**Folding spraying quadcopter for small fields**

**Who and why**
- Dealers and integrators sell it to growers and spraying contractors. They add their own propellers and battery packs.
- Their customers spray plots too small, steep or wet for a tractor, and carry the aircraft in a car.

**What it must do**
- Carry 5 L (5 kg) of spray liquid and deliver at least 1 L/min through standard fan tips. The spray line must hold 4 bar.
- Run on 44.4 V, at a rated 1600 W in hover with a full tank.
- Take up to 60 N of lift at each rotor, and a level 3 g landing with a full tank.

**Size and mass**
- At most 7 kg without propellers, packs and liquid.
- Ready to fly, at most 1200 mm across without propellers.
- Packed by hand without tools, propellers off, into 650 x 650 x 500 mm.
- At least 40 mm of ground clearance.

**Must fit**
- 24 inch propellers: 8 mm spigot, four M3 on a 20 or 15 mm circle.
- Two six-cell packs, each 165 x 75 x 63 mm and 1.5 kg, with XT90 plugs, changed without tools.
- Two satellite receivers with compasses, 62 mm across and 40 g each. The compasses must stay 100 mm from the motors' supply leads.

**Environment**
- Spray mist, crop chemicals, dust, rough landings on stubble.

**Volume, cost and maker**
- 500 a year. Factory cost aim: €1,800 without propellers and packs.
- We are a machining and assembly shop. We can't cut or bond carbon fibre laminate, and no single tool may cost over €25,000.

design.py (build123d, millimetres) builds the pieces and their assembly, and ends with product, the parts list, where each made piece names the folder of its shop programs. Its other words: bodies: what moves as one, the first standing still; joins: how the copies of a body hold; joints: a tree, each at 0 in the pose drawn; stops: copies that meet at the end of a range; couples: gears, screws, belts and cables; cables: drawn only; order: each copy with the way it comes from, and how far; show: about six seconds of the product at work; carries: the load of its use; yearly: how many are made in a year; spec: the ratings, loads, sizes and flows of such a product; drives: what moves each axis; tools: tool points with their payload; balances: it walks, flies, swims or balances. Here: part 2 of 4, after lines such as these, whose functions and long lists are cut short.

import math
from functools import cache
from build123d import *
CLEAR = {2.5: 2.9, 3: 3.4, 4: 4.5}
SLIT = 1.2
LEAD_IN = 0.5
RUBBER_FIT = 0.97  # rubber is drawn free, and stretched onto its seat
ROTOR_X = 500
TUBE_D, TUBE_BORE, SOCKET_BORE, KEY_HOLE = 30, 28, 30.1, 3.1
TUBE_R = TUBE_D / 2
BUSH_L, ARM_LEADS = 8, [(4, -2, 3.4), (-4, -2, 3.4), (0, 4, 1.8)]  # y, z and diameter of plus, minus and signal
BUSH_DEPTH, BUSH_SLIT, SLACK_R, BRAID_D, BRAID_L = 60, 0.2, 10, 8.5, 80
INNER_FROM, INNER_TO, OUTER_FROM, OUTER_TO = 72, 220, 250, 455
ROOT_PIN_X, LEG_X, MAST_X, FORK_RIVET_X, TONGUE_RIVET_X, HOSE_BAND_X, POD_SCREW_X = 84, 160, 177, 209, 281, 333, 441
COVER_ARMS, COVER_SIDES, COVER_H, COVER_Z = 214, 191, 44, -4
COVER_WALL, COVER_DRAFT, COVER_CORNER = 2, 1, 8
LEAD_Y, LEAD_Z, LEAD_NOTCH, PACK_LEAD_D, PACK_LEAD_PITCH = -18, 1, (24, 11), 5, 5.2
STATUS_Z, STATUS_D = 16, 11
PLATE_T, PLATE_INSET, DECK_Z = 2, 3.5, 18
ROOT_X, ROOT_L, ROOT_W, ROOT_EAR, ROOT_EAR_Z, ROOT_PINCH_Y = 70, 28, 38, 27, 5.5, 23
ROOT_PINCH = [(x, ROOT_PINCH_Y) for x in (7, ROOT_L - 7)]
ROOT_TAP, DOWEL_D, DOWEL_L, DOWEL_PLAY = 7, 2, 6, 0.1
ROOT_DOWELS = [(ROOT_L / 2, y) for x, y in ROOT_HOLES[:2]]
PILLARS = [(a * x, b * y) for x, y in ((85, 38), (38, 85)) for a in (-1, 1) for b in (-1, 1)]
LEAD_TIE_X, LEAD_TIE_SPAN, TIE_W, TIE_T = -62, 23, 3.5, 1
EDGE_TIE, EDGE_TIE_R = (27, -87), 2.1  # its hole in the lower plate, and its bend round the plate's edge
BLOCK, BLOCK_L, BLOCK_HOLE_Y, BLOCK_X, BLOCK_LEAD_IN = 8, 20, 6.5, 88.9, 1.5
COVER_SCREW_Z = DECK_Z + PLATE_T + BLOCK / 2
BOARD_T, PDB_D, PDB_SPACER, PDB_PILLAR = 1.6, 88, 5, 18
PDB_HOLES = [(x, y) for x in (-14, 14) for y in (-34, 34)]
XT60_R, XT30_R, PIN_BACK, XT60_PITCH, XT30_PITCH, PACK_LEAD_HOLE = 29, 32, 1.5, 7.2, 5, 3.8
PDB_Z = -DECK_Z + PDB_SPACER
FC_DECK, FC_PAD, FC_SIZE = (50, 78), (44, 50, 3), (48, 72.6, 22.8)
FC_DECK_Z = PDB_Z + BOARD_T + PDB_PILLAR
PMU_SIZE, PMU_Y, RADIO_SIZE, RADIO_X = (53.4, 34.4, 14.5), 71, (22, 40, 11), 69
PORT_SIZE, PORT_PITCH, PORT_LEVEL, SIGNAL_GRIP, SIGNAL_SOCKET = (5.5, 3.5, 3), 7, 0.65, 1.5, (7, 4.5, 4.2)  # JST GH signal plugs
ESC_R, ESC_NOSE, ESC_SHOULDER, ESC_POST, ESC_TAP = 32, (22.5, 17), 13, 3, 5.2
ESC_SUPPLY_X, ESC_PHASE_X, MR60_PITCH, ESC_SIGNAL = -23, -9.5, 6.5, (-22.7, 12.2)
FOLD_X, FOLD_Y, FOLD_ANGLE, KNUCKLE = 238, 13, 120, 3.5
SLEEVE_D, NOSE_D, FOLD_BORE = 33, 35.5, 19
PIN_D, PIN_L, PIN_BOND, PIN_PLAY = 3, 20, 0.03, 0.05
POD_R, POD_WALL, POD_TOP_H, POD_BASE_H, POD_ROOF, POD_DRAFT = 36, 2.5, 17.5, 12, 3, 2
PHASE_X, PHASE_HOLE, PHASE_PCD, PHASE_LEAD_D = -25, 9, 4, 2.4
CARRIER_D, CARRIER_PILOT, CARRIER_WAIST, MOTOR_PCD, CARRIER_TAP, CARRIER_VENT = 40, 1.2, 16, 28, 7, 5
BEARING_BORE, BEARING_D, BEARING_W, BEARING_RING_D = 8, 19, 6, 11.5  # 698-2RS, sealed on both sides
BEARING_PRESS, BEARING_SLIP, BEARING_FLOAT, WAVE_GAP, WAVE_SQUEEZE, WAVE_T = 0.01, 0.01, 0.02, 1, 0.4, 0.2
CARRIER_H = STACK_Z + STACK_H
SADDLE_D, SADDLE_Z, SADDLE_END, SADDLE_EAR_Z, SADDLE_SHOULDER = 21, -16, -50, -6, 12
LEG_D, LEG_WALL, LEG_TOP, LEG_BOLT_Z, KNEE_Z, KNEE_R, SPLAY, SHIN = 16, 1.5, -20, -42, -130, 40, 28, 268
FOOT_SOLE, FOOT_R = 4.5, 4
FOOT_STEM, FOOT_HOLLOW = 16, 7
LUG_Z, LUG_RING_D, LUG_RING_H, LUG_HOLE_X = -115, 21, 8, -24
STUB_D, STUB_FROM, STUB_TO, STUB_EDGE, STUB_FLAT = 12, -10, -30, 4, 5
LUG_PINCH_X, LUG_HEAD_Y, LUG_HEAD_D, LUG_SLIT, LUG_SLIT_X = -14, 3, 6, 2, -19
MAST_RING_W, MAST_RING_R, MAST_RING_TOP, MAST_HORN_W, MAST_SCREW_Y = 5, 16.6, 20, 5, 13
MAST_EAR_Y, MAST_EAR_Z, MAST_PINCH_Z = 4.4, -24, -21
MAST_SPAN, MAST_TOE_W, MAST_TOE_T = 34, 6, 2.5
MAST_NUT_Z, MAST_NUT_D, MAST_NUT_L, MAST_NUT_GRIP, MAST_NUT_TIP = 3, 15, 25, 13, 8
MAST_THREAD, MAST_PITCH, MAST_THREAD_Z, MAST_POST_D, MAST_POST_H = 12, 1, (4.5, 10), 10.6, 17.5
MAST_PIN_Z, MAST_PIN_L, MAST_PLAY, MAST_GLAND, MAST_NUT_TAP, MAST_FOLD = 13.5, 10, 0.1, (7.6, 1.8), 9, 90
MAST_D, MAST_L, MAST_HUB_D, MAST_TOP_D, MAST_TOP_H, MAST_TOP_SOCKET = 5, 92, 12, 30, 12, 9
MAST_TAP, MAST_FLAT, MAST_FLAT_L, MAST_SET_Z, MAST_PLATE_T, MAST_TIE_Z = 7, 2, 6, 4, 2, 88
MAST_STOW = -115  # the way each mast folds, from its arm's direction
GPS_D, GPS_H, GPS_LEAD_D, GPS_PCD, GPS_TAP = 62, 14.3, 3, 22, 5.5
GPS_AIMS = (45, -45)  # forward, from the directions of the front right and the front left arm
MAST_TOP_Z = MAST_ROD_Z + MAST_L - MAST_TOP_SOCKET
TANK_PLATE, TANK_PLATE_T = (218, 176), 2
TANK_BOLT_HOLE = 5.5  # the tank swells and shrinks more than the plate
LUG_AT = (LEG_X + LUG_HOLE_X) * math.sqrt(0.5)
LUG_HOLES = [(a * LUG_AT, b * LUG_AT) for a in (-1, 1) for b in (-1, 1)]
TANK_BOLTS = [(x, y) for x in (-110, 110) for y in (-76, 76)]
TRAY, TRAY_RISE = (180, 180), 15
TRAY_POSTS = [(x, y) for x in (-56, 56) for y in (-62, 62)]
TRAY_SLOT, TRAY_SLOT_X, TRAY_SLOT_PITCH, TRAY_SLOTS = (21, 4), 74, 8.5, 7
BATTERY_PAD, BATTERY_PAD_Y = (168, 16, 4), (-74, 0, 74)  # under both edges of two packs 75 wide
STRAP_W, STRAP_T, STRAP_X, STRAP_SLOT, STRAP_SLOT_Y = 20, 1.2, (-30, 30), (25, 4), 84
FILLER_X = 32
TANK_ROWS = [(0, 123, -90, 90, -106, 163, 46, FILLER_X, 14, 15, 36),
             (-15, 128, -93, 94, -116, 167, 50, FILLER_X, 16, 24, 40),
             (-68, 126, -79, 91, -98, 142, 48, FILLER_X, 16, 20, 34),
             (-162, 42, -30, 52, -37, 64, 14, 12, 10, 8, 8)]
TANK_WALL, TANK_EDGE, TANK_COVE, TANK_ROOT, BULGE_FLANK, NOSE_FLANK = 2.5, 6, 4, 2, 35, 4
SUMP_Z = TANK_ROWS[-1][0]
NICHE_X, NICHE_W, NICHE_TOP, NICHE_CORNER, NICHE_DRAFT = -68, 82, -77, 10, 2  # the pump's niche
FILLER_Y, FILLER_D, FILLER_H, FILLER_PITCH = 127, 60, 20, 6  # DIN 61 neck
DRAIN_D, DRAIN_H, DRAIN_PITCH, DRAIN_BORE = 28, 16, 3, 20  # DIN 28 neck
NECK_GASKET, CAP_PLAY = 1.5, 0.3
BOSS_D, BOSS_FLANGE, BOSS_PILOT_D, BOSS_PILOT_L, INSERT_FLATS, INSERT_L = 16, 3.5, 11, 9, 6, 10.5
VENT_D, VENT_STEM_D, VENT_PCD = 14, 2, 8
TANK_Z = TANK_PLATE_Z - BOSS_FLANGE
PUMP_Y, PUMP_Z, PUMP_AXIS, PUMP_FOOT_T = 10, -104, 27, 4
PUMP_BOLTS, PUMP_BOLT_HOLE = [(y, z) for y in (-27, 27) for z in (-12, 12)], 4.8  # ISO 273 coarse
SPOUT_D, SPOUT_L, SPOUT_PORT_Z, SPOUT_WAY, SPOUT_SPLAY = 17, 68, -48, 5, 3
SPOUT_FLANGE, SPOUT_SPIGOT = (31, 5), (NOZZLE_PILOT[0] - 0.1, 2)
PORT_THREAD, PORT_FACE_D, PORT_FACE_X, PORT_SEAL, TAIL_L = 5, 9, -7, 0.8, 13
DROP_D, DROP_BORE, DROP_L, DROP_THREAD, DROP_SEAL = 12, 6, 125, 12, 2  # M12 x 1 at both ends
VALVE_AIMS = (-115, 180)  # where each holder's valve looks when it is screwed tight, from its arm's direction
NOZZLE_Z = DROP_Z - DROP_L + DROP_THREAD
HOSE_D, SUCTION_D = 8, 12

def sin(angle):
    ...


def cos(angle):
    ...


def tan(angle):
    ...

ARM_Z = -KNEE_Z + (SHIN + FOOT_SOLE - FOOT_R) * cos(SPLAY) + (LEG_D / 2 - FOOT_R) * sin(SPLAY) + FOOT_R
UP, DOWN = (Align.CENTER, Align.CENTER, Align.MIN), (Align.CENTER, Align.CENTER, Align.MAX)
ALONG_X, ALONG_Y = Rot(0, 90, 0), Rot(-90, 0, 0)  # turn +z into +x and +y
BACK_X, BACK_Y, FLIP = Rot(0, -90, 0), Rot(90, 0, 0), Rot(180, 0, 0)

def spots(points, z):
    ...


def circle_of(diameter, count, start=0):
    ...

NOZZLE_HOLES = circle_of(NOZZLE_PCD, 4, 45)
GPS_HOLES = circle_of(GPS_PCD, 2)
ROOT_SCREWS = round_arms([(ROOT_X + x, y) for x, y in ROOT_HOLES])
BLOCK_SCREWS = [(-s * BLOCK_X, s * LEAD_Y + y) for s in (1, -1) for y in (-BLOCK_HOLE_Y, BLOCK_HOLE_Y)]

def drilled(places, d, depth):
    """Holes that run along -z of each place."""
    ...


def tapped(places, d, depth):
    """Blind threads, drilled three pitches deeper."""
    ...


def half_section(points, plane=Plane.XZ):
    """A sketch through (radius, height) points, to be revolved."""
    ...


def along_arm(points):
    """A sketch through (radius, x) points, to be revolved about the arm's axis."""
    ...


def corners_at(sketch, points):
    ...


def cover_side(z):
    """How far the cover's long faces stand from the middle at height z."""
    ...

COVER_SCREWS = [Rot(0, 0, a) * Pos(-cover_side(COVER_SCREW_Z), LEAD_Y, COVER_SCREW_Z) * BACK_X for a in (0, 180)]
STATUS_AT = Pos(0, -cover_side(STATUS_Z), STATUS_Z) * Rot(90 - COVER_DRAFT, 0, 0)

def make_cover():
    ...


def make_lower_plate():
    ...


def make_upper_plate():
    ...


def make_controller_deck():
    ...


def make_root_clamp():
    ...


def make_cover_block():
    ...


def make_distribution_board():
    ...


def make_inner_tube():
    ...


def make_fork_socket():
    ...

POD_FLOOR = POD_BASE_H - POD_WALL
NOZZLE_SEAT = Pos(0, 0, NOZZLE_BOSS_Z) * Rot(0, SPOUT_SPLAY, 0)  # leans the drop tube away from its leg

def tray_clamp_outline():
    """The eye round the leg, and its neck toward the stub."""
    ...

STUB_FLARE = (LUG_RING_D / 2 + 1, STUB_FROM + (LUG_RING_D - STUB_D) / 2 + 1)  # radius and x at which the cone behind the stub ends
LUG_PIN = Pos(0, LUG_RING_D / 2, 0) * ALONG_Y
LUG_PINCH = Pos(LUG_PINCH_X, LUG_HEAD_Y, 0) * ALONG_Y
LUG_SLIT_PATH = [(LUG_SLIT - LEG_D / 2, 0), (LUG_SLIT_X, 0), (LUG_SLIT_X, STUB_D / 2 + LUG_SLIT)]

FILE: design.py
def make_tray_clamp():
    """A round stub on a thin eye. An angled slit frees one side of the stub as the ear of the pinch screw."""
    r = STUB_D / 2
    with BuildPart() as clamp:
        extrude(tray_clamp_outline(), amount=LUG_RING_H / 2, both=True)
        revolve(along_arm([(0, STUB_FROM), (r, STUB_FROM), STUB_FLARE, (STUB_FLARE[0], LUG_RING_D), (0, LUG_RING_D)]), Axis.X, mode=Mode.INTERSECT)
        revolve(along_arm([(0, STUB_TO), (r, STUB_TO), (r, STUB_FROM), (0, STUB_FROM)]), Axis.X)
        fillet(clamp.faces().sort_by(Axis.X)[0].edges(), STUB_EDGE)
        split(bisect_by=Plane.XY.offset(-STUB_FLAT))  # the tank plate's seat
        low, bore = -LUG_RING_H / 2, LEG_D / 2
        revolve(half_section([(0, low), (bore + LEAD_IN, low), (bore, low + LEAD_IN), (bore, -low), (0, -low)]), Axis.Z, mode=Mode.SUBTRACT)
        drilled([LUG_PIN], 3, LUG_RING_D / 2 - LEG_D / 4)
        drilled([Pos(LUG_HOLE_X, 0, r + 1)], 4, STUB_D + 1)
        drilled([LUG_PINCH * FLIP], LUG_HEAD_D, r)
        drilled([LUG_PINCH], CLEAR[3], LUG_HEAD_Y)
        drilled([LUG_PINCH], 3, STUB_D)
        with BuildSketch():
            for a, b in zip(LUG_SLIT_PATH, LUG_SLIT_PATH[1:]):
                SlotCenterPoint((Vector(a) + Vector(b)) / 2, b, LUG_SLIT)
        extrude(amount=STUB_D, both=True, mode=Mode.SUBTRACT)
    return clamp.part


# ---------------------------------------------------------------- receiver masts


def mast_ring_outline():
    """A thin band with two horns for the base's screws, and its ear under the tube."""
    with BuildSketch() as outline:
        Circle(MAST_RING_R)
        with Locations((-MAST_SCREW_Y, MAST_RING_TOP / 2), (MAST_SCREW_Y, MAST_RING_TOP / 2)):
            Rectangle(MAST_HORN_W, MAST_RING_TOP)
        with Locations((0, MAST_EAR_Z / 2)):
            RectangleRounded(2 * MAST_EAR_Y, -MAST_EAR_Z, 0.5)
        fillet([v for v in outline.vertices() if abs(math.hypot(v.X, v.Y) - MAST_RING_R) < 0.01 and abs(v.Y) > 1], 2.2)
    return outline.sketch


MAST_SCREWS = [(0, -MAST_SCREW_Y), (0, MAST_SCREW_Y)]
MAST_PINCH = Pos(0, -MAST_EAR_Y, MAST_PINCH_Z) * BACK_Y


def make_mast_ring():
    with BuildPart() as ring:
        extrude(Plane.YZ * mast_ring_outline(), amount=MAST_RING_W / 2, both=True)
        drilled([Pos(MAST_RING_W / 2, 0, 0) * ALONG_X], TUBE_D, MAST_RING_W)
        tapped(spots(MAST_SCREWS, MAST_RING_TOP), 2.5, MAST_TAP)
        drilled([MAST_PINCH], 2.5, 2 * MAST_EAR_Y)
        drilled([MAST_PINCH], CLEAR[2.5], MAST_EAR_Y)
        Box(MAST_RING_W, SLIT, -MAST_EAR_Z, align=DOWN, mode=Mode.SUBTRACT)
    return ring.part


def mast_base_outline():
    with BuildSketch() as outline:
        SlotOverall(MAST_SPAN, MAST_TOE_W)
        SlotOverall(MAST_SPAN, MAST_TOE_W, rotation=90)
        fillet([v for v in outline.vertices() if math.hypot(v.X, v.Y) < MAST_TOE_W], 9)
    return outline.sketch


MAST_POST = [(MAST_POST_D / 2 - LEAD_IN, MAST_POST_H), (MAST_POST_D / 2, MAST_POST_H - LEAD_IN), (MAST_POST_D / 2, MAST_THREAD_Z[1]), (MAST_THREAD / 2, MAST_THREAD_Z[1] - 0.7),
             (MAST_THREAD / 2, MAST_THREAD_Z[0]), (MAST_POST_D / 2, MAST_THREAD_Z[0]), (MAST_POST_D / 2, MAST_TOE_T)]
# Each base's slot looks away from its arm's hinge pin: the receiver folds into the bay between the cover and the next arm's folded pod.
MAST_AIM = Rot(0, 0, MAST_STOW - 90)
MAST_HINGE = MAST_AIM * Pos(0, 0, MAST_PIN_Z)
MAST_SLOT = MAST_D + MAST_PLAY
MAST_FLAT_Z = MAST_L - MAST_TOP_SOCKET + MAST_SET_Z
TOP_SET_SCREW = Pos(0, -MAST_HUB_D / 2, MAST_SET_Z) * BACK_Y


def make_mast_base():
    """The rod swings in a slot of the threaded post: upright against the slot's end, folded on its floor."""
    with BuildPart() as base:
        extrude(mast_base_outline(), amount=MAST_TOE_T)
        revolve(half_section([(0, MAST_POST_H), *MAST_POST, (0, MAST_TOE_T)]), Axis.Z)
        with BuildSketch(MAST_HINGE * Pos(0, 0, -MAST_SLOT / 2)):
            SlotCenterPoint((0, MAST_POST_D / 2), (0, 0), MAST_SLOT)
        extrude(amount=MAST_POST_H, mode=Mode.SUBTRACT)
        drilled([MAST_HINGE * Pos(MAST_THREAD / 2, 0, 0) * ALONG_X], DOWEL_D, MAST_THREAD)
        drilled(spots(circle_of(2 * MAST_SCREW_Y, 4), MAST_TOE_T), CLEAR[2.5], MAST_TOE_T)
    return base.part


MAST_NUT_OUTSIDE = [(MAST_NUT_D / 2 - LEAD_IN, 0), (MAST_NUT_D / 2, LEAD_IN), (MAST_NUT_D / 2, MAST_NUT_GRIP), (MAST_NUT_TIP / 2, MAST_NUT_L)]
MAST_NUT_SEAT = MAST_POST_H - MAST_NUT_Z


def make_mast_nut():
    """Screwed down on the post, it covers the hinge and holds the rod upright. Its O-ring drags on the rod, against rattling and shaking loose."""
    with BuildPart() as nut:
        revolve(half_section([(0, 0), *MAST_NUT_OUTSIDE, (0, MAST_NUT_L)]), Axis.Z)
        for d, depth in ((MAST_THREAD, MAST_NUT_TAP), (MAST_THREAD - MAST_PITCH, MAST_NUT_SEAT), (MAST_GLAND[0], MAST_NUT_SEAT + MAST_GLAND[1]), (MAST_SLOT, MAST_NUT_L)):
            drilled([FLIP], d, depth)
    return nut.part


def make_mast_rod():
    """The mast rings at about 68 Hz: above the rotors' 42 to 54 turns a second in hover, and below their blades' 84 to 108."""
    r = MAST_D / 2
    with BuildPart() as rod:
        with BuildSketch(Plane.XZ):
            with BuildLine():
                RadiusArc((0, 0), (r, r), -r)
                Polyline((r, r), (r, MAST_L), (0, MAST_L), (0, 0))
            make_face()
        revolve(axis=Axis.Z)
        drilled([Pos(MAST_D, 0, r) * ALONG_X], DOWEL_D + PIN_PLAY, 2 * MAST_D)
        with Locations((0, -MAST_FLAT - r, MAST_FLAT_Z)):
            Box(MAST_D, MAST_D, MAST_FLAT_L, mode=Mode.SUBTRACT)
    return rod.part


MAST_PLATE_Z = MAST_TOP_H - MAST_PLATE_T
MAST_TOP_OUTSIDE = [(MAST_HUB_D / 2 - 1, 0), (MAST_HUB_D / 2, 1), (MAST_HUB_D / 2, MAST_PLATE_Z - 1), (MAST_HUB_D / 2 + 1, MAST_PLATE_Z), (MAST_TOP_D / 2, MAST_PLATE_Z), (MAST_TOP_D / 2, MAST_TOP_H)]
# The top has a pair of holes for either arm, so that both receivers point forward.
GPS_SEATS = [Pos(0, 0, MAST_TOP_H) * Rot(0, 0, aim - MAST_STOW) for aim in GPS_AIMS]
MAST_TOP_HOLES = [seat * at for seat in GPS_SEATS for at in spots(GPS_HOLES, 0)]


def make_mast_top():
    with BuildPart() as top:
        revolve(half_section([(0, 0), *MAST_TOP_OUTSIDE, (0, MAST_TOP_H)]), Axis.Z)
        drilled([FLIP], MAST_SLOT, MAST_TOP_SOCKET)
        drilled([TOP_SET_SCREW], 3, MAST_POST_D / 2)
        drilled(MAST_TOP_HOLES, CLEAR[3], MAST_PLATE_T)
    return top.part


# ---------------------------------------------------------------- tray and tank


def make_tank_plate():
    half_x, half_y = TANK_PLATE[0] / 2, TANK_PLATE[1] / 2
    quarters = [(a, b) for a in (-1, 1) for b in (-1, 1)]
    eye_x, eye_y, eye_r = half_x - 6, 17, 11
    with BuildPart() as plate:
        with BuildSketch() as plan:
            Rectangle(*TANK_PLATE)
            chamfer(plan.vertices(), 8)
            with Locations(*TANK_BOLTS):
                Circle(9)
            with Locations(*[(x, y - math.copysign(6, y)) for x, y in LUG_HOLES]):
                SlotCenterToCenter(12, 12, rotation=90)
            with Locations(*[(a * eye_x, b * eye_y) for a, b in quarters]):
                Circle(eye_r + 2.5)
            fillet([v for v in plan.vertices() if abs(abs(v.Y) - half_y) < 0.01 and abs(v.X) < LUG_AT], 7.5)
            fillet([v for v in plan.vertices() if min(abs(abs(v.X) - half_x), abs(abs(v.X) + abs(v.Y) + 8 - half_x - half_y)) < 0.01], 2)
        extrude(amount=TANK_PLATE_T)
        # Strap eyes and lightening windows
        with BuildSketch() as windows:
            with Locations((eye_x, eye_y)):
                Circle(eye_r)
                Rectangle(eye_r + 1, 2 * eye_r, align=(Align.MAX, Align.CENTER))
            Polygon((half_x - 18, 35), (half_x - 6, 38), (half_x - 6, 54), (half_x - 18, 51), align=None)
            Polygon((half_x - 18, 57), (half_x - 6, 60), (half_x - 18, 72), align=None)
            with Locations((28, 29)):
                Rectangle(42, 44)
            fillet([v for v in windows.vertices() if half_x / 2 < v.X < eye_x - 0.1 or v.X > half_x / 2 and v.Y > 30], 2)
            fillet([v for v in windows.vertices() if v.X < half_x / 2], 8)
            mirror(about=Plane.XZ)
            mirror(about=Plane.YZ)
        extrude(amount=TANK_PLATE_T, mode=Mode.SUBTRACT)
        drilled(spots(LUG_HOLES + TRAY_POSTS, TANK_PLATE_T), CLEAR[4], TANK_PLATE_T)
        drilled(spots(TANK_BOLTS, TANK_PLATE_T), TANK_BOLT_HOLE, TANK_PLATE_T)
    return plate.part


TRAY_SLOT_AT = [(a * TRAY_SLOT_X, b * (k + 1.2) * TRAY_SLOT_PITCH) for a in (-1, 1) for b in (-1, 1) for k in range(TRAY_SLOTS)]
TRAY_WINDOW, TRAY_WINDOW_AT = (42, 56), [(x, y) for x in (-28, 28) for y in (-40, 40)]


def make_battery_tray():
    with BuildPart() as tray:
        with BuildSketch():
            RectangleRounded(*TRAY, 16)
            with Locations(*TRAY_SLOT_AT):
                SlotOverall(*TRAY_SLOT, mode=Mode.SUBTRACT)
            with Locations(*[(x, side * STRAP_SLOT_Y) for x in STRAP_X for side in (-1, 1)]):
                SlotOverall(*STRAP_SLOT, mode=Mode.SUBTRACT)
            with Locations(*TRAY_WINDOW_AT):
                RectangleRounded(*TRAY_WINDOW, 6, mode=Mode.SUBTRACT)
        extrude(amount=PLATE_T)
        drilled(spots(TRAY_POSTS, PLATE_T), CLEAR[4], PLATE_T)
    return tray.part


def make_battery_pad():
    with BuildPart() as pad:
        with BuildSketch():
            RectangleRounded(*BATTERY_PAD[:2], 2)
        extrude(amount=BATTERY_PAD[2])
    return pad.part


FILLER, DRAIN_NECK = (FILLER_D, FILLER_PITCH), (DRAIN_D, DRAIN_PITCH)
FILLER_AT, DRAIN_AT = Pos(FILLER_X, FILLER_Y, FILLER_H + NECK_GASKET), Pos(0, 0, SUMP_Z - DRAIN_H - NECK_GASKET) * FLIP


def neck_core(d, pitch):
    return d - 2 * pitch / 3


def neck_thread(d, pitch, play=0):
    """The turns on a neck, under its cap's floor; with play, the cap's groove, which runs out at its mouth."""
    root, crest = neck_core(d, pitch) / 2 - 0.3, d / 2 + play
    half_root, half_crest = 0.3 * pitch + play, 0.12 * pitch + play
    with BuildPart() as thread:
        with BuildLine() as path:
            Helix(pitch, pitch / 2, root)
        section = half_section([(root, -half_root), (crest, -half_crest), (crest, half_crest), (root, half_root)])
        half_turn = sweep(section, path=path.line, is_frenet=True, mode=Mode.PRIVATE)
    top = -NECK_GASKET - 0.75 * pitch
    return [Pos(0, 0, top - k * pitch / 2) * Rot(0, 0, 180 * k) * half_turn for k in range(1, (7 if play else 4) + (pitch < 4))]


def tank_section(k, inset):
    """The outline at the k-th row, or the one that lies so far inside its leaning walls."""
    above, row, below = (TANK_ROWS[min(max(n, 0), len(TANK_ROWS) - 1)] for n in (k - 1, k, k + 1))
    lift = inset * (-1 if row is above else 1 if row is below else 0.3 * (k - 1))

    def wall(n):
        leans = [(abs(a[n]) - abs(b[n])) / (a[0] - b[0]) for a, b in ((above, row), (row, below)) if a is not b]
        return math.copysign(abs(row[n]) + sum(lift * lean - inset * math.hypot(1, lean) for lean in leans) / len(leans), row[n])

    half, rear, front, bulge, nose, root = (wall(n) for n in range(1, 7))
    corner_r, bulge_r, nose_r = (r - inset for r in row[8:])
    bulge_root = root + inset * (1 - tan(45 - BULGE_FLANK / 2))
    right, left = ([(s * (bulge_root - (rear - bulge) * tan(BULGE_FLANK)), bulge, bulge_r), (s * bulge_root, rear, TANK_COVE + inset), (s * half, rear, corner_r), (s * half, front, corner_r),
                    (row[7] + s * root, front, TANK_COVE + inset), (row[7] + s * (root - (nose - front) * tan(NOSE_FLANK)), nose, nose_r)] for s in (1, -1))
    with BuildSketch(Plane.XY.offset(row[0] + lift)) as plan:
        Polygon(*[(x, y) for x, y, r in right + left[::-1]], align=None)
        for x, y, r in right + left:
            fillet(corners_at(plan, [(x, y)]), r)
    return plan.sketch


PUMP_WALL = Pos(NICHE_X, PUMP_Y, PUMP_Z)


def pump_niche(inset):
    with BuildPart() as niche:
        for x in (NICHE_X + inset, -TANK_ROWS[1][1]):
            more = inset + (NICHE_X - x) * tan(NICHE_DRAFT)
            with BuildSketch(Plane.YZ.offset(x)):
                with Locations((PUMP_Y, (NICHE_TOP + SUMP_Z) / 2)):
                    RectangleRounded(NICHE_W + 2 * more, NICHE_TOP - SUMP_Z + 2 * more, NICHE_CORNER + more)
        loft(ruled=True)
        fillet(niche.faces().sort_by(Axis.X)[-1].edges(), TANK_COVE + inset)
    return niche.part


@cache
def tank_body(inset):
    """The tank's outside, or with the wall as inset, its inside."""
    with BuildPart() as body:
        loft([tank_section(k, inset) for k in range(len(TANK_ROWS))], ruled=True)
        fillet([edge for edge in body.edges() if edge.bounding_box().size.Z < 0.01], TANK_EDGE - inset)
        add(pump_niche(inset), mode=Mode.SUBTRACT)
        fillet(body.edges(Select.NEW), TANK_EDGE - inset)
        # Filler and drain
        for x, y, root, tip, d in ((FILLER_X, FILLER_Y, -2 * TANK_WALL, FILLER_H - inset, neck_core(*FILLER)), (0, 0, SUMP_Z + 2 * TANK_WALL, SUMP_Z - DRAIN_H + inset, neck_core(*DRAIN_NECK))):
            with Locations((x, y, (root + tip) / 2)):
                Cylinder(d / 2 - inset, abs(tip - root))
        roots = [face.inner_wires() for face in body.faces().filter_by(Plane.XY)]
        fillet([edge for wires in roots for wire in wires for edge in wire.edges()], TANK_ROOT + inset)
        if not inset:
            add([at * turn for at, neck in ((FILLER_AT, FILLER), (DRAIN_AT, DRAIN_NECK)) for turn in neck_thread(*neck)])
    return body.part


PUMP_BOSSES = [PUMP_WALL * Pos(0, y, z) * BACK_X for y, z in PUMP_BOLTS]
TANK_BOSSES = spots(TANK_BOLTS, 0) + PUMP_BOSSES
FILLER_BORE = FILLER_D - 2 * TANK_WALL - 5


def make_tank():
    """Holds 5.35 L, which leaves 7 % of air over its 5 L. The bosses' holes are drilled in a jig, so that their pattern doesn't shrink with the moulding."""
    with BuildPart() as tank:
        add(tank_body(0))
        add(tank_body(TANK_WALL), mode=Mode.SUBTRACT)
        drilled(TANK_BOSSES, BOSS_PILOT_D, TANK_WALL + 1)
        drilled([Pos(FILLER_X, FILLER_Y, FILLER_H)], FILLER_BORE, TANK_WALL + 1)
        drilled([Pos(0, 0, SUMP_Z - DRAIN_H) * FLIP], DRAIN_BORE, TANK_WALL + 1)
    return tank.part


# ---------------------------------------------------------------- nozzles

SPOUT_OUTSIDE = [(SPOUT_SPIGOT[0] / 2 - LEAD_IN, SPOUT_SPIGOT[1]), (SPOUT_SPIGOT[0] / 2, SPOUT_SPIGOT[1] - LEAD_IN), (SPOUT_SPIGOT[0] / 2, 0), (SPOUT_FLANGE[0] / 2, 0),
                 (SPOUT_FLANGE[0] / 2, -SPOUT_FLANGE[1]), (SPOUT_D / 2 + LEAD_IN, -SPOUT_FLANGE[1]), (SPOUT_D / 2, -SPOUT_FLANGE[1] - LEAD_IN), (SPOUT_D / 2, 3 - SPOUT_L), (SPOUT_D / 2 - 1, -SPOUT_L)]
PORT = Pos(PORT_FACE_X, 0, SPOUT_PORT_Z) * BACK_X
TAIL = PORT * Pos(0, 0, PORT_SEAL)


def make_nozzle_mount():
    with BuildPart() as mount:
        revolve(half_section([(0, SPOUT_SPIGOT[1]), *SPOUT_OUTSIDE, (0, -SPOUT_L)]), Axis.Z)
        drilled(spots(NOZZLE_HOLES, 0), CLEAR[3], SPOUT_FLANGE[1])
        mouth = [Pos(0, 0, -SPOUT_L) * FLIP]
        drilled(mouth, DROP_D, DROP_THREAD + 0.5)
        drilled(mouth, DROP_D - 1, DROP_THREAD + DROP_SEAL)
        drilled(mouth, SPOUT_WAY, SPOUT_L + SPOUT_PORT_Z + 5)
        drilled([PORT * Pos(0, 0, 2)], PORT_FACE_D, 2)
        drilled([PORT], PORT_THREAD, -PORT_FACE_X)
    return mount.part


def make_drop_tube():
    with BuildPart() as tube:
        r = DROP_D / 2
        revolve(half_section([(DROP_BORE / 2, 0), (r - 0.7, 0), (r, -0.7), (r, 0.7 - DROP_L), (r - 0.7, -DROP_L), (DROP_BORE / 2, -DROP_L)]), Axis.Z)
    return tube.part


# ---------------------------------------------------------------- bought parts


def turned_part(points):
    with BuildPart() as part:
        revolve(half_section(points), Axis.Z)
    return part.part


def sleeve(bore, d, length):
    return turned_part([(bore / 2, 0), (d / 2, 0), (d / 2, length), (bore / 2, length)])


def screw(d, length, head, key, key_depth):
    with BuildPart() as part:
        revolve(half_section([(0, -length), (0.38 * d, -length), (d / 2, 0.12 * d - length), (d / 2, 0), *head, (0, head[-1][1])]), Axis.Z)
        with BuildSketch(Plane.XY.offset(head[-1][1])):
            RegularPolygon(key / 2, 6, major_radius=False)
        extrude(amount=-key_depth, mode=Mode.SUBTRACT)
    return part.part


@cache
def cap_screw(d, length):
    r, key = {2.5: (2.25, 2), 3: (2.75, 2.5), 4: (3.5, 3)}[d]
    return screw(d, length, [(r, 0), (r, 0.9 * d), (r - 0.1 * d, d)], key, 0.55 * d)


@cache
def button_screw(d, length):
    r, h, key = {3: (2.85, 1.65, 2), 4: (3.8, 2.2, 2.5)}[d]
    return screw(d, length, [(r, 0), (r, 0.15 * h), (0.8 * r, 0.6 * h), (0.45 * r, h)], key, 0.6 * h)


@cache
def set_screw(length):
    with BuildPart() as part:
        revolve(half_section([(0, -length), (1.15, -length), (1.5, 0.36 - length), (1.5, 0), (0, 0)]), Axis.Z)
        with BuildSketch():
            RegularPolygon(0.75, 6, major_radius=False)
        extrude(amount=-1.5, mode=Mode.SUBTRACT)
    return part.part


def hex_post(d, flats, length, thread=None):
    """A nut or standoff, tapped right through or from its ends."""
    with BuildPart() as post:
        with BuildSketch():
            RegularPolygon(flats / 2, 6, major_radius=False)
        extrude(amount=length)
        drilled([FLIP], d, thread or length)
        if thread:
            drilled([Pos(0, 0, length)], d, thread)
    return post.part


def make_lock_nut():
    with BuildPart() as nut:
        add(hex_post(3, 5.5, 2.4))
        revolve(half_section([(1.5, 2.4), (2.6, 2.4), (2.2, 4), (1.5, 4)]), Axis.Z)
    return nut.part


def make_blind_rivet():
    """As set, through a socket and its tube."""
    grip = (SLEEVE_D - TUBE_BORE) / 2 + 0.2
    return turned_part([(0.9, 1.2), (1.6, 1.1), (2.85, 0.5), (2.85, 0), (1.5, 0), (1.5, -grip), (2.1, -grip - 0.1), (2.1, -grip - 1), (1.5, -grip - 1.8), (0, -grip - 1.8), (0, 0), (0.9, 0)])


def o_ring(bore):
    with BuildPart() as ring:
        Torus(bore / 2 + 0.75, 0.75)
    return ring.part


def make_wave_washer():
    """Three waves, drawn higher than the gap in which they are squeezed."""
    swing = (WAVE_GAP + WAVE_SQUEEZE - WAVE_T) / 2
    with BuildPart() as washer:
        for angle in range(0, 121, 15):
            with BuildSketch(Plane.XZ.rotated((0, 0, angle))):
                with Locations(((BEARING_D + CARRIER_WAIST) / 4 - 0.15, WAVE_GAP / 2 + swing * cos(3 * angle))):
                    Rectangle((BEARING_D - CARRIER_WAIST) / 2, WAVE_T)
        wave = loft(mode=Mode.PRIVATE)
        with PolarLocations(0, 3):
            add(wave)
    return washer.part


def slab(size, corner):
    with BuildPart() as part:
        with BuildSketch():
            RectangleRounded(size[0], size[1], corner)
        extrude(amount=size[2])
    return part.part


def port(size, k, end):
    """A socket in an avionics case, k pitches from the middle of one end; +z points out of it."""
    return Pos(k * PORT_PITCH, end * size[1] / 2, size[2] * PORT_LEVEL) * (ALONG_Y if end > 0 else BACK_Y)


def cased_unit(size, ports):
    """An avionics case, with a row of keyed sockets in each end."""
    with BuildPart() as case:
        add(slab(size, 3))
        chamfer(case.faces().sort_by(Axis.Z)[-1].edges(), 1)
        with Locations(*[port(size, k - (ports - 1) / 2, end) for k in range(ports) for end in (-1, 1)]):
            Box(*PORT_SIZE, align=DOWN, mode=Mode.SUBTRACT)
    return case.part


def make_signal_socket():
    with BuildPart() as socket:
        Box(*SIGNAL_SOCKET, align=DOWN)
        Box(*PORT_SIZE, align=DOWN, mode=Mode.SUBTRACT)
    return socket.part


def make_signal_plug():
    with BuildPart() as plug:
        Box(*PORT_SIZE, align=DOWN)
        Box(PORT_SIZE[0] + 0.8, PORT_SIZE[1] + 0.8, SIGNAL_GRIP, align=UP)
    return plug.part


def make_status_lamp():
    with BuildPart() as lamp:
        with Locations((0, 0, -COVER_WALL)):
            Box(24, 24, 8, align=DOWN)
        revolve(half_section([(0, -COVER_WALL), (STATUS_D / 2 - 0.1, -COVER_WALL), (STATUS_D / 2 - 0.1, 0), (3, 1), (0, 1.3)]), Axis.Z)
    return lamp.part


def make_lead_grommet():
    with BuildPart() as grommet:
        for z, height, more in ((0, 1.2, 2.4), (-COVER_WALL, COVER_WALL, 0), (-COVER_WALL - 0.8, 0.8, 1.2)):
            with BuildSketch(Plane.XY.offset(z)):
                RectangleRounded(LEAD_NOTCH[0] + more, LEAD_NOTCH[1] + more, 4 + more / 2)
                SlotCenterToCenter(3 * PACK_LEAD_PITCH, PACK_LEAD_D + 0.2, mode=Mode.SUBTRACT)
            extrude(amount=height)
    return grommet.part


PHASE_WAYS = circle_of(PHASE_PCD, 3, -120)


def make_phase_grommet():
    r = PHASE_HOLE / 2 / RUBBER_FIT
    with BuildPart() as grommet:
        revolve(half_section([(0, 0), (r, 0), (r, -POD_ROOF), (r + 1, -POD_ROOF), (r + 1, -POD_ROOF - 1), (0, -POD_ROOF - 1)]), Axis.Z)
        drilled(spots(PHASE_WAYS, 0), PHASE_LEAD_D, POD_ROOF + 1)
    return grommet.part


def make_lead_tie():
    """Draws the pack leads up against the upper plate, so that a pull on the plugs doesn't reach their solder."""
    with BuildPart() as tie:
        with BuildSketch(Plane.YZ):
            with Locations((0, (PLATE_T - PACK_LEAD_D) / 2)):
                RectangleRounded(LEAD_TIE_SPAN + TIE_T, PACK_LEAD_D + PLATE_T + 2 * TIE_T, 1.5)
                RectangleRounded(LEAD_TIE_SPAN - TIE_T, PACK_LEAD_D + PLATE_T, 0.5, mode=Mode.SUBTRACT)
        extrude(amount=TIE_W / 2, both=True)
        with Locations((0, 0, PLATE_T)):
            Box(5, 5, 4, align=UP)
    return tie.part

def make_lead_bush():
    """Grips the three leads at each end of an arm, and keeps spray out of the pod. They snap in through its slits, plugs and all."""
    with BuildPart() as bush:
        r = TUBE_BORE / 2 / RUBBER_FIT
        revolve(along_arm([(0, 0), (r - 1, 0), (r, 1), (r, BUSH_L - 1), (r - 1, BUSH_L), (0, BUSH_L)]), Axis.X)
        for y, z, d in ARM_LEADS:
            drilled([Pos(BUSH_L, y, z) * ALONG_X], d, BUSH_L)
            with Locations(Pos(0, y, z) * Rot(math.degrees(math.atan2(z, y)), 0, 0)):
                Box(BUSH_L, r, BUSH_SLIT, align=(Align.MIN, Align.MIN, Align.CENTER), mode=Mode.SUBTRACT)
    return bush.part


def xt_housing(length, width, height, nose=0, mouth=0):
    """An XT plug or socket along +x, keyed by two bevelled corners on its minus side: with a nose that goes in, or a mouth that takes one."""
    with BuildPart() as part:
        for x, deep, less, mode in ((0, length, 0, Mode.ADD), (length, nose, 1.76, Mode.ADD), (length - mouth, mouth, 1.8, Mode.SUBTRACT)):
            if deep:
                with BuildSketch(Plane.YZ.offset(x)) as section:
                    Rectangle(width - less, height - less)
                    chamfer(section.vertices().group_by(Axis.X)[-1], height / 4 - less / 4)
                extrude(amount=deep, mode=mode)
        with Locations(*[(length / 3 + k * 1.6, 0, s * height / 2) for k in (-1, 0, 1) for s in (-1, 1)]):
            Box(0.8, width / 2, 0.6, mode=Mode.SUBTRACT)
    return part.part


def make_satellite_receiver():
    r = GPS_D / 2
    with BuildPart() as puck:
        with BuildSketch(Plane.XZ):
            with BuildLine():
                Polyline((20, GPS_H - 0.4), (0, GPS_H), (0, 0), (r - 4, 0))
                ThreePointArc((r - 4, 0), (r, 4), (r - 2.5, 9))
                TangentArc((r - 2.5, 9), (21.2, GPS_H - 1), tangent=(-0.7, 0.7))
                Polyline((21.2, GPS_H - 1), (21.2, GPS_H - 2), (20, GPS_H - 2), (20, GPS_H - 0.4))
            make_face()
        revolve(axis=Axis.Z)
        with BuildSketch(Plane.XY.offset(2)):  # points forward
            Polygon((-6, r - 4), (6, r - 4), (0, r + 5), align=None)
        extrude(amount=5)
        drilled([at * FLIP for at in spots(GPS_HOLES, 0)], 3, GPS_TAP)
    return puck.part


def make_foot():
    """A domed plug, flush with the leg's tube."""
    stem = (LEG_D / 2 - LEG_WALL) / RUBBER_FIT
    with BuildPart() as foot:
        revolve(half_section([(0, -FOOT_SOLE), (LEG_D / 2, -FOOT_SOLE), (LEG_D / 2, 0), (stem, 0), (stem, FOOT_STEM - 2), (stem - 1, FOOT_STEM), (0, FOOT_STEM)]), Axis.Z)
        fillet(foot.faces().sort_by(Axis.Z)[0].edges(), FOOT_R)
        drilled([Pos(0, 0, FOOT_STEM)], FOOT_HOLLOW, FOOT_STEM)
    return foot.part


def make_tank_insert():
    return hex_post(4, INSERT_FLATS, INSERT_L)


def make_tank_boss():
    """Sold with its brass insert in it, and closed behind it. It is spun into a drilled hole until flange and wall have melted together."""
    flange, pilot = BOSS_D / 2, BOSS_PILOT_D / 2
    with BuildPart() as boss:
        revolve(half_section([(0, -BOSS_PILOT_L), (pilot - 1, -BOSS_PILOT_L), (pilot, 1 - BOSS_PILOT_L), (pilot, 0), (flange, 0), (flange, BOSS_FLANGE), (0, BOSS_FLANGE)]), Axis.Z)
        with BuildSketch(Plane.XY.offset(BOSS_FLANGE)):
            RegularPolygon(INSERT_FLATS / 2, 6, major_radius=False)
        extrude(amount=-INSERT_L, mode=Mode.SUBTRACT)
        with Locations((0, 0, BOSS_FLANGE)), PolarLocations(flange, 4, start_angle=45):  # notches for the welder's driver
            Box(4, 2.5, 3, mode=Mode.SUBTRACT)
    return boss.part


def screw_cap(d, pitch, depth, ribs):
    """A ribbed cap whose floor lies on z = 0, above the neck's rim."""
    with BuildPart() as cap:
        bore = neck_core(d, pitch) / 2 + CAP_PLAY
        revolve(half_section([(0, 0), (bore, 0), (bore, -depth), (d / 2 + 3, -depth), (d / 2 + 3, 2), (d / 2 + 2, 3), (0, 3)]), Axis.Z)
        for turn in neck_thread(d, pitch, CAP_PLAY):
            add(turn, mode=Mode.SUBTRACT)
        with Locations((0, 0, 1)), PolarLocations(d / 2 + 3, ribs):
            Box(2, 2, depth, align=DOWN)
    return cap.part


def neck_gasket(bore, neck):
    """Drawn free: the cap squeezes it by 0.3."""
    r = neck_core(*neck) / 2
    return turned_part([(bore / 2, -NECK_GASKET), (r, -NECK_GASKET), (r, 0.3), (bore / 2, 0.3)])


def make_filler_cap():
    with BuildPart() as cap:
        add(screw_cap(*FILLER, 17, 18))
        drilled(spots([(0, 0), *circle_of(VENT_PCD, 2)], 3), VENT_STEM_D, 3)
    return cap.part


def make_vent_valve():
    """A rubber umbrella under the cap's air holes: it lets air in as the tank empties, and no liquid out."""
    r = VENT_STEM_D / 2
    return turned_part([(0, -1.5), (VENT_D / 4, -1.2), (VENT_D / 2, -0.4), (VENT_D / 2, 0), (r, 0), (r, 3), (r + 0.5, 3.1), (r + 0.5, 3.8), (r / 2, 5.5), (0, 5.5)])


def hose_port(place, d, bore, length):
    """A branch along +z of the place, whose union nut clamps a hose of diameter d."""
    with Locations(place):
        Cylinder(d / 2 + 0.8, length, align=UP)
        with Locations((0, 0, length)):
            Cylinder(d / 2 + 2.5, 10, align=DOWN)
    drilled([place * Pos(0, 0, length)], d, 8)
    drilled([place * Pos(0, 0, length)], bore, length)


DRAIN_PORT = (0, 32, 12)


def make_drain_cap():
    """Its strainer stands in the neck, and its elbow points along +y."""
    with BuildPart() as cap:
        add(screw_cap(*DRAIN_NECK, 11, 10))
        with Locations((0, 0, 3)):
            Cylinder(8, 17, align=UP)
        Cylinder(8, 24, align=DOWN)
        hose_port(Pos(0, 0, DRAIN_PORT[2]) * ALONG_Y, SUCTION_D, 8, DRAIN_PORT[1])
        drilled([Pos(0, 0, 17)], 12, 39)
        with Locations(*[(0, 0, z) for z in (-4, -9, -14, -19)]):
            Box(18, 7, 2.5, mode=Mode.SUBTRACT)
    return cap.part


PUMP_TOP, PUMP_D, PUMP_RING_Z, PUMP_RING_D, PUMP_FOOT = 24, 42, -30, 50, (66, 38)
PUMP_HEAD, PUMP_HEAD_Z, PUMP_SEAM_Z, PUMP_END, PUMP_EAR_D, PUMP_SWITCH = 44, -40, -47, -60, 10, (46, 24, 12)
PUMP_EARS = [(x, y) for x in (-20, 20) for y in (-20, 20)]
PUMP_PORT_X, PUMP_PORT_Z, PUMP_PORT_BLOCK, INLET_L, OUTLET_L = -6, -50, (20, 60, 20), 48, 22
PUMP_INLET = Pos(PUMP_PORT_X, 0, PUMP_PORT_Z) * BACK_Y
PUMP_OUTLET = Pos(PUMP_PORT_X, 37, PUMP_PORT_Z) * ALONG_X  # an elbow


def make_pump():
    """Motor above, head below, foot toward +x; the inlet looks along -y, and the outlet lies opposite."""
    can, ring = PUMP_D / 2, PUMP_RING_D / 2
    with BuildPart() as pump:
        # Motor with its end cap, flange ring and the eccentric's housing
        revolve(half_section([(0, PUMP_TOP), (can - 1, PUMP_TOP), (can + 0.6, PUMP_TOP - 1.6), (can + 0.6, PUMP_TOP - 8), (can, PUMP_TOP - 8), (can, PUMP_RING_Z), (ring - 1, PUMP_RING_Z), (ring, PUMP_RING_Z - 1),
                              (ring, PUMP_RING_Z - 5), (can - 1, PUMP_RING_Z - 6), (can - 1, PUMP_HEAD_Z), (0, PUMP_HEAD_Z)]), Axis.Z)
        # Diaphragm plate and valve cover, with a seam between them, and four screws through their ears
        for top, bottom, less in ((PUMP_HEAD_Z, PUMP_SEAM_Z, 0), (PUMP_SEAM_Z, PUMP_SEAM_Z - 1, 0.8), (PUMP_SEAM_Z - 1, PUMP_END, 0)):
            with BuildSketch(Plane.XY.offset(bottom)):
                Rectangle(PUMP_HEAD - 2 * less, PUMP_HEAD - 2 * less)
                with Locations(*PUMP_EARS):
                    Circle(PUMP_EAR_D / 2 - less)
            extrude(amount=top - bottom)
        with Locations(*spots(PUMP_EARS, PUMP_HEAD_Z)):
            add(cap_screw(3, 10))
        with Locations(*spots(PUMP_EARS, PUMP_END - 2.4)):
            add(hex_post(3, 5.5, 2.4))
        with Locations(*[(-PUMP_HEAD / 2, y, PUMP_END) for y in (-8, 0, 8)]):  # ribs
            Box(5, 2.5, PUMP_SEAM_Z - PUMP_END - 2, align=UP)
        # Pressure switch with its setting screw
        with BuildSketch(Plane.XY.offset(PUMP_END)):
            RectangleRounded(*PUMP_SWITCH[:2], 4)
        extrude(amount=-PUMP_SWITCH[2])
        with Locations(Pos(0, 0, PUMP_END - PUMP_SWITCH[2]) * FLIP):
            add(button_screw(4, 8))
        # Foot
        with BuildSketch(Plane.YZ.offset(PUMP_AXIS)):
            RectangleRounded(*PUMP_FOOT, 6)
        extrude(amount=-PUMP_FOOT_T)
        with Locations((PUMP_AXIS - 7, 0, 0)):
            Box(10, 24, PUMP_FOOT[1] - 8)
        drilled([Pos(PUMP_AXIS, y, z) * ALONG_X for y, z in PUMP_BOLTS], PUMP_BOLT_HOLE, PUMP_FOOT_T)
        # Port blocks, the outlet's elbow, and ribbed union nuts
        with Locations((PUMP_PORT_X, 0, PUMP_PORT_Z - 1)):
            Box(*PUMP_PORT_BLOCK)
        with Locations(PUMP_OUTLET):
            Box(12, 14, 12)
        for place, d, bore, length in ((PUMP_INLET, SUCTION_D, 8, INLET_L), (PUMP_OUTLET, HOSE_D, 5, OUTLET_L)):
            hose_port(place, d, bore, length)
            with Locations(place * Pos(0, 0, length - 1)), PolarLocations(d / 2 + 2.5, 8, start_angle=22.5):
                Box(2.4, 2, 8, align=DOWN)
        drilled([PUMP_INLET], 4, PUMP_OUTLET.position.Y + 1)
        # Rooms for the valves, and for the rotor with its eccentric
        drilled([Pos(0, 0, PUMP_PORT_Z + 6)], 36, 12)
        revolve(half_section([(0, PUMP_TOP), (2.55, PUMP_TOP), (2.55, 18.1), (15.5, 18.1), (15.5, -16.1), (2.55, -16.1), (2.55, -28), (10, -28), (10, -41), (0, -41)]), Axis.Z, mode=Mode.SUBTRACT)
    return pump.part


def make_pump_rotor():
    with BuildPart() as rotor:
        revolve(half_section([(0, PUMP_TOP - 1), (2.5, PUMP_TOP - 1), (2.5, 18), (15, 18), (15, -16), (2.5, -16), (2.5, -32), (0, -32)]), Axis.Z)
        with Locations((1.5, 0, PUMP_RING_Z)):
            Cylinder(7, 8, align=DOWN)
    return rotor.part


def push_in(ways, reach):
    """A push-in fitting for 8 mm hose, with a port along each of the ways."""
    with BuildPart() as fitting:
        branch = turned_part([(0, 0), (5.5, 0), (5.5, 4), (7.2, 6), (7.2, reach - 3), (5, reach - 3), (5, reach - 1.5), (7, reach - 1.5), (7, reach), (0, reach)])
        with Locations(*ways):
            add(branch)
        drilled([way * Pos(0, 0, reach) for way in ways], HOSE_D, reach - 6)
        drilled([way * Pos(0, 0, reach) for way in ways], 6, reach)
    return fitting.part


TEE_R = 7.2
TEE_OFFSET = SADDLE_D / 2 + TEE_R


def cable_tie(r, other_r):
    """Drawn tight round a post, and round what lies against it toward -x."""
    lean = math.degrees(math.asin((r - other_r) / (r + other_r)))
    with BuildPart() as tie:
        for more, mode in ((TIE_T, Mode.ADD), (0.02, Mode.SUBTRACT)):
            with BuildSketch():
                Circle(r + more)
                with Locations((-r - other_r, 0)):
                    Circle(other_r + more)
                side = [(x - (radius + more) * sin(lean), (radius + more) * cos(lean)) for x, radius in ((0, r), (-r - other_r, other_r))]
                Polygon(*side, *[(x, -y) for x, y in side[::-1]], align=None)
            extrude(amount=TIE_W, mode=mode)
        with Locations((r + 2.5, 0, 0)):
            Box(4, 5, TIE_W, align=UP)
    return tie.part


HOSE_TIE_Y, HOSE_TIE_Z = -SADDLE_D / 2 - TIE_T - HOSE_D / 2, -26


def make_hose_tie():
    """Crossed once: round a leg's socket, and round the hose that passes it."""
    with BuildPart() as tie:
        for place, d in ((Pos(), SADDLE_D), (Pos(0, HOSE_TIE_Y, 0) * ALONG_X, HOSE_D)):
            with BuildSketch(place):
                Circle(d / 2 + TIE_T)
                Circle(d / 2 + 0.02, mode=Mode.SUBTRACT)
            extrude(amount=TIE_W / 2, both=True)
        with Locations((SADDLE_D / 2 + 2.5, 0, 0)):
            Box(4, 5, TIE_W)
    return tie.part


def make_battery_strap():
    """Through the tray's slots and over its pads; without packs it is drawn tight, and its tail is laid back on itself."""
    span, height = 2 * STRAP_SLOT_Y - STRAP_SLOT[1], PLATE_T + BATTERY_PAD[2]
    with BuildPart() as strap:
        with BuildSketch(Plane.YZ):
            with Locations((0, height / 2)):
                RectangleRounded(span + 2 * STRAP_T, height + 2 * STRAP_T, STRAP_T)
                Rectangle(span, height, mode=Mode.SUBTRACT)
            with Locations((0, height + 1.5 * STRAP_T)):
                Rectangle(0.75 * span, STRAP_T)
        extrude(amount=STRAP_W / 2, both=True)
    return strap.part


def make_hose_band():
    with BuildPart() as band:
        with BuildSketch(Plane.YZ):
            Circle(TUBE_R + 1.2)
            with Locations((0, -HOSE_DROP)):
                Circle(HOSE_D / 2 + 1.6)
                Circle(HOSE_D / 2 + 0.2, mode=Mode.SUBTRACT)
            Circle(TUBE_R * RUBBER_FIT, mode=Mode.SUBTRACT)
        extrude(amount=3.5, both=True)
    return band.part


HOSE_DROP = TUBE_R + 1.2 + HOSE_D / 2 + 0.4


def make_hose_tail():
    r, way = PORT_THREAD / 2, 1.5
    with BuildPart() as tail:
        revolve(half_section([(way, -6), (r, -6), (r, 0), (3, 0), (3, 5), (3.5, 5), (3, 9), (3.5, 9), (2.6, TAIL_L), (way, TAIL_L)]), Axis.Z)
        with BuildSketch():
            RegularPolygon(3.5, 6, major_radius=False)
            Circle(way, mode=Mode.SUBTRACT)
        extrude(amount=3)
    return tail.part


NOZZLE_L, NOZZLE_HEX, NOZZLE_FLANGE_D, NOZZLE_NECK_D, NOZZLE_SEAT_D = 43, 15, 22, 12, 16
VALVE_Z, VALVE_D, VALVE_NUT_X, VALVE_NUT_D, VALVE_NUT_L, VALVE_RIBS = -24, 17, 10, 25, 12, 6
CAP_D, CAP_WINGS = 25, 39


def make_nozzle_body():
    """Screws onto the drop tube by its hexagon; its anti-drip valve looks along +x."""
    flange, neck, seat, nut = NOZZLE_FLANGE_D / 2, NOZZLE_NECK_D / 2, NOZZLE_SEAT_D / 2, VALVE_NUT_D / 2
    valve, face = Pos(0, 0, VALVE_Z) * ALONG_X, VALVE_NUT_X + VALVE_NUT_L
    with BuildPart() as body:
        revolve(half_section([(0, 0), (7.3, 0), (7.3, -9), (flange, -9), (flange, -11), (7.3, -11.5), (7.3, -13), (neck, -15), (neck, 10 - NOZZLE_L), (seat + 2, 9 - NOZZLE_L), (seat + 2, 7.5 - NOZZLE_L),
                              (seat, 7.5 - NOZZLE_L), (seat, -NOZZLE_L), (0, -NOZZLE_L)]), Axis.Z)
        with BuildSketch(Plane.XY.offset(-1)):
            RegularPolygon(NOZZLE_HEX / 2, 6, major_radius=False)
        extrude(amount=-5)
        # Valve housing, and its ribbed ring nut round the sunken spring cap
        with Locations(valve):
            add(turned_part([(0, -7), (VALVE_D / 2 - 3, -7), (VALVE_D / 2, -4), (VALVE_D / 2, VALVE_NUT_X), (nut - 1, VALVE_NUT_X), (nut, VALVE_NUT_X + 1), (nut, face - 1), (nut - 1, face),
                             (nut - 4, face), (nut - 4, face - 4), (5, face - 4), (4.5, face + 1), (1.5, face + 1), (1.5, face - 1), (0, face - 1)]))
        with Locations(valve * Pos(0, 0, face - 1)), PolarLocations(nut, VALVE_RIBS, start_angle=30):
            Box(4, 3, VALVE_NUT_L - 2, align=DOWN)
        drilled([Pos(0, 0, 0)], DROP_D, DROP_THREAD)
        drilled([Pos(0, 0, 0)], SPOUT_WAY, NOZZLE_L)
    return body.part


def make_nozzle_cap():
    """A stepped bayonet cap with two wings, and a window for each of the holder's lugs."""
    r, seat = CAP_D / 2, NOZZLE_SEAT_D / 2
    with BuildPart() as cap:
        with BuildSketch(Plane.XZ.rotated((0, 0, 50))):
            RectangleRounded(CAP_WINGS, 10, 2.5)
        extrude(amount=1.25, both=True)
        revolve(half_section([(0, 6), (r - 0.8, 6), (r, 5.2), (r, -5.5), (r - 3, -7), (r - 3.5, -9), (0, -9)]), Axis.Z)
        drilled([Pos(0, 0, 6)], 2 * seat, 8)
        drilled([Pos(0, 0, 0)], 8, 9)
        with Locations((0, 0, 2)), PolarLocations(r, 2, start_angle=140):
            Box(3, 9, 3.5, mode=Mode.SUBTRACT)
    return cap.part


def make_nozzle_tip():
    return turned_part([(2, 0), (7.5, 0), (7.5, -2), (3.9, -2), (3.9, -10), (2.5, -12), (0.5, -12), (2, -9)])


# ---------------------------------------------------------------- places

BODY = Pos(0, 0, ARM_Z) * Rot(0, 0, 45)
ARMS = [Pos(0, 0, ARM_Z) * Rot(0, 0, a) for a in (0, 90, 180, 270)]  # rear right, front right, front left, rear left
SPRAY_ARMS, MAST_ARMS = (0, 3), (1, 2)
FOLDS = [arm * Pos(FOLD_X, 0, 0) for arm in ARMS]
PODS = [arm * Pos(ROTOR_X, 0, 0) for arm in ARMS]
MOTORS = [pod * Pos(0, 0, POD_TOP_H) for pod in PODS]
ESCS = [pod * Pos(0, 0, ESC_POST - POD_FLOOR) for pod in PODS]
LEGS = [arm * Pos(LEG_X, 0, 0) for arm in ARMS]
MASTS = [ARMS[k] * Pos(MAST_X, 0, 0) for k in MAST_ARMS]
MAST_BASES = [mast * Pos(0, 0, MAST_RING_TOP) for mast in MASTS]
MAST_HINGES = [base * MAST_HINGE for base in MAST_BASES]
MAST_TOPS = [base * Pos(0, 0, MAST_TOP_Z - MAST_RING_TOP) * MAST_AIM for base in MAST_BASES]
RECEIVERS = [top * seat for top, seat in zip(MAST_TOPS, GPS_SEATS)]
SPOUTS = [PODS[k] * FLIP * NOZZLE_SEAT * FLIP for k in SPRAY_ARMS]
NOZZLES = [spout * Pos(0, 0, NOZZLE_Z) * Rot(0, 0, turn) for spout, turn in zip(SPOUTS, VALVE_AIMS)]
UNIONS = [ARMS[k] * Pos(443, y, -57) * Rot(0, 0, -y) * Rot(0, 15, 0) for k, y in zip(SPRAY_ARMS, (-7, 6))]
TEE = LEGS[3] * Pos(-TEE_OFFSET, 0, -26)
CROSS_HOSE = BODY * Pos(EDGE_TIE[0], PLATE_INSET - COVER_SIDES / 2 - HOSE_D / 2 - 0.3, -DECK_Z - PLATE_T / 2)
TANK = BODY * Pos(0, 0, TANK_Z)
PUMP = TANK * PUMP_WALL * Pos(-PUMP_AXIS - BOSS_FLANGE, 0, 0)
DRAIN = TANK * DRAIN_AT
PDB = BODY * Pos(0, 0, PDB_Z)
XT60, XT30, XT90, MR60 = (15.5, 8.4), (10.2, 5.2), (21, 10), (21, 8.2)
XT60_L, XT30_L = 26, 21  # socket and plug, mated; the MR60 is as long as the XT30
ARM_SOCKETS = [arm * Pos(XT60_R, 0, PDB_Z + BOARD_T + XT60[1] / 2) for arm in ARMS]
SMALL_SOCKETS = [PDB * Rot(0, 0, a) * Pos(XT30_R, 0, BOARD_T + XT30[1] / 2) for a in (90, 0)]  # pump, power module
PACK_PLUGS = [BODY * Pos(x, y, z) * Rot(0, 0, turn) * Rot(0, 22, 0) for x, y, z, turn in ((-166, -9, -20, 188), (-171, -35, -22, 194))]
FC = BODY * Pos(0, 0, FC_DECK_Z + PLATE_T + FC_PAD[2])
PMU = BODY * Pos(0, PMU_Y, DECK_Z + PLATE_T)
RADIO = BODY * Pos(RADIO_X, 0, DECK_Z + PLATE_T)
TURN = Rot(0, 0, 180)
CONTROLLER_SOCKETS = [esc * Pos(ESC_SUPPLY_X - PIN_BACK, 0, BOARD_T + XT60[1] / 2) * TURN for esc in ESCS]
PHASE_SOCKETS = [esc * Pos(ESC_PHASE_X + PIN_BACK, 0, BOARD_T + MR60[1] / 2) for esc in ESCS]
SIGNAL_SOCKETS = [esc * Pos(*ESC_SIGNAL, BOARD_T + SIGNAL_SOCKET[2]) for esc in ESCS]
FC_PORTS = {"arm 1": (2.5, -1), "arm 2": (2.5, 1), "arm 3": (-2.5, 1), "arm 4": (-2.5, -1), "receiver 1": (1.5, 1), "receiver 2": (-1.5, 1), "pump": (0.5, 1), "power": (-0.5, 1), "radio": (1.5, -1), "lamp": (0.5, -1)}
FC_PLUGS = {name: FC * port(FC_SIZE, *where) for name, where in FC_PORTS.items()}
OUTER_BUSH_X = OUTER_TO - BUSH_DEPTH - BUSH_L


def on(frames, *places):
    """Each place on each frame."""
    return [frame * place for frame in frames for place in places]


def from_below(points, z):
    return [at * FLIP for at in spots(points, z)]


if __name__ == "__main__":
    def copies(part, places):
        return [place * part for place in places]

    bearings = on(MOTORS, Pos(0, 0, 0), Pos(0, 0, CARRIER_H - BEARING_W))
    assembly = Compound(children=[
        BODY * make_cover(),  # Cover-1
        BODY * Pos(0, 0, -DECK_Z - PLATE_T) * make_lower_plate(),  # Lower plate-1
        BODY * Pos(0, 0, DECK_Z) * make_upper_plate(),  # Upper plate-1
        *copies(make_root_clamp(), on(ARMS, Pos(ROOT_X, 0, 0))),  # Root clamp
        *copies(sleeve(0, DOWEL_D, DOWEL_L), on(ARMS, *spots([(ROOT_X + x, y) for x, y in ROOT_DOWELS], -DECK_Z - PLATE_T))),  # Root dowel
        *copies(button_screw(3, 8), on([BODY], *from_below(ROOT_SCREWS + PILLARS, -DECK_Z - PLATE_T))),  # Lower screw
        *copies(button_screw(3, 8), on([BODY], *spots(ROOT_SCREWS + PILLARS, DECK_Z + PLATE_T))),  # Upper screw
        *copies(cap_screw(3, 10), on(ARMS, *spots([(ROOT_X + x, y) for x, y in ROOT_PINCH], ROOT_EAR_Z))),  # Root pinch screw
        *copies(button_screw(3, 5), on(ARMS, Pos(ROOT_PIN_X, 0, DECK_Z))),  # Root pin screw
        *copies(hex_post(3, 5.5, 2 * DECK_Z, thread=9), on([BODY], *spots(PILLARS, -DECK_Z))),  # Frame standoff
        *copies(make_cover_block(), on([BODY, BODY * TURN], Pos(-BLOCK_X, LEAD_Y, COVER_SCREW_Z))),  # Cover block
        *copies(button_screw(3, 8), on([BODY], *from_below(BLOCK_SCREWS, DECK_Z))),  # Block screw
        *copies(button_screw(3, 8), on([BODY], *[at * Pos(0, 0, 0.05) for at in COVER_SCREWS])),  # Cover screw
        BODY * Pos(-cover_side(LEAD_Z), LEAD_Y, LEAD_Z) * Rot(0, COVER_DRAFT - 90, 0) * Rot(0, 0, 90) * make_lead_grommet(),  # Lead grommet-1
        BODY * Pos(LEAD_TIE_X, LEAD_Y, DECK_Z) * make_lead_tie(),  # Lead tie-1
        BODY * STATUS_AT * make_status_lamp(),  # Status lamp-1
        PDB * make_distribution_board(),  # Distribution board-1
        *copies(hex_post(3, 5.5, PDB_SPACER), on([BODY], *spots(PDB_HOLES, -DECK_Z))),  # Board spacer
        *copies(button_screw(3, 16), on([BODY], *from_below(PDB_HOLES, -DECK_Z - PLATE_T))),  # Board screw
        *copies(hex_post(3, 5.5, PDB_PILLAR), on([PDB], *spots(PDB_HOLES, BOARD_T))),  # Deck standoff
        BODY * Pos(0, 0, FC_DECK_Z) * make_controller_deck(),  # Controller deck-1
        *copies(button_screw(3, 8), on([BODY], *spots(PDB_HOLES, FC_DECK_Z + PLATE_T))),  # Deck screw
        FC * Pos(0, 0, -FC_PAD[2]) * slab(FC_PAD, 3),  # Damping pad-1
        FC * cased_unit(FC_SIZE, 6),  # Flight controller-1
        *copies(make_signal_plug(), [*SIGNAL_SOCKETS, *FC_PLUGS.values()]),  # Signal plug
        PMU * Rot(0, 0, 90) * cased_unit((PMU_SIZE[1], PMU_SIZE[0], PMU_SIZE[2]), 2),  # Power module-1
        RADIO * cased_unit(RADIO_SIZE, 1),  # Radio receiver-1
        *copies(xt_housing(17, *XT60, mouth=7), on(ARM_SOCKETS, FLIP)),  # Arm socket
        *copies(xt_housing(9, *XT60, nose=7), on(ARM_SOCKETS, Pos(XT60_L, 0, 0) * TURN)),  # Arm plug
        *copies(xt_housing(13, *XT30, mouth=5), SMALL_SOCKETS),  # Small socket
        *copies(xt_housing(8, *XT30, nose=5), on(SMALL_SOCKETS, Pos(XT30_L, 0, 0) * TURN * FLIP)),  # Small plug
        *copies(xt_housing(26, *XT90, mouth=10), PACK_PLUGS),  # Pack plug
        *copies(make_inner_tube(), on(ARMS, Pos(INNER_FROM, 0, 0))),  # Inner tube
        *copies(make_fork_socket(), FOLDS),  # Fork socket
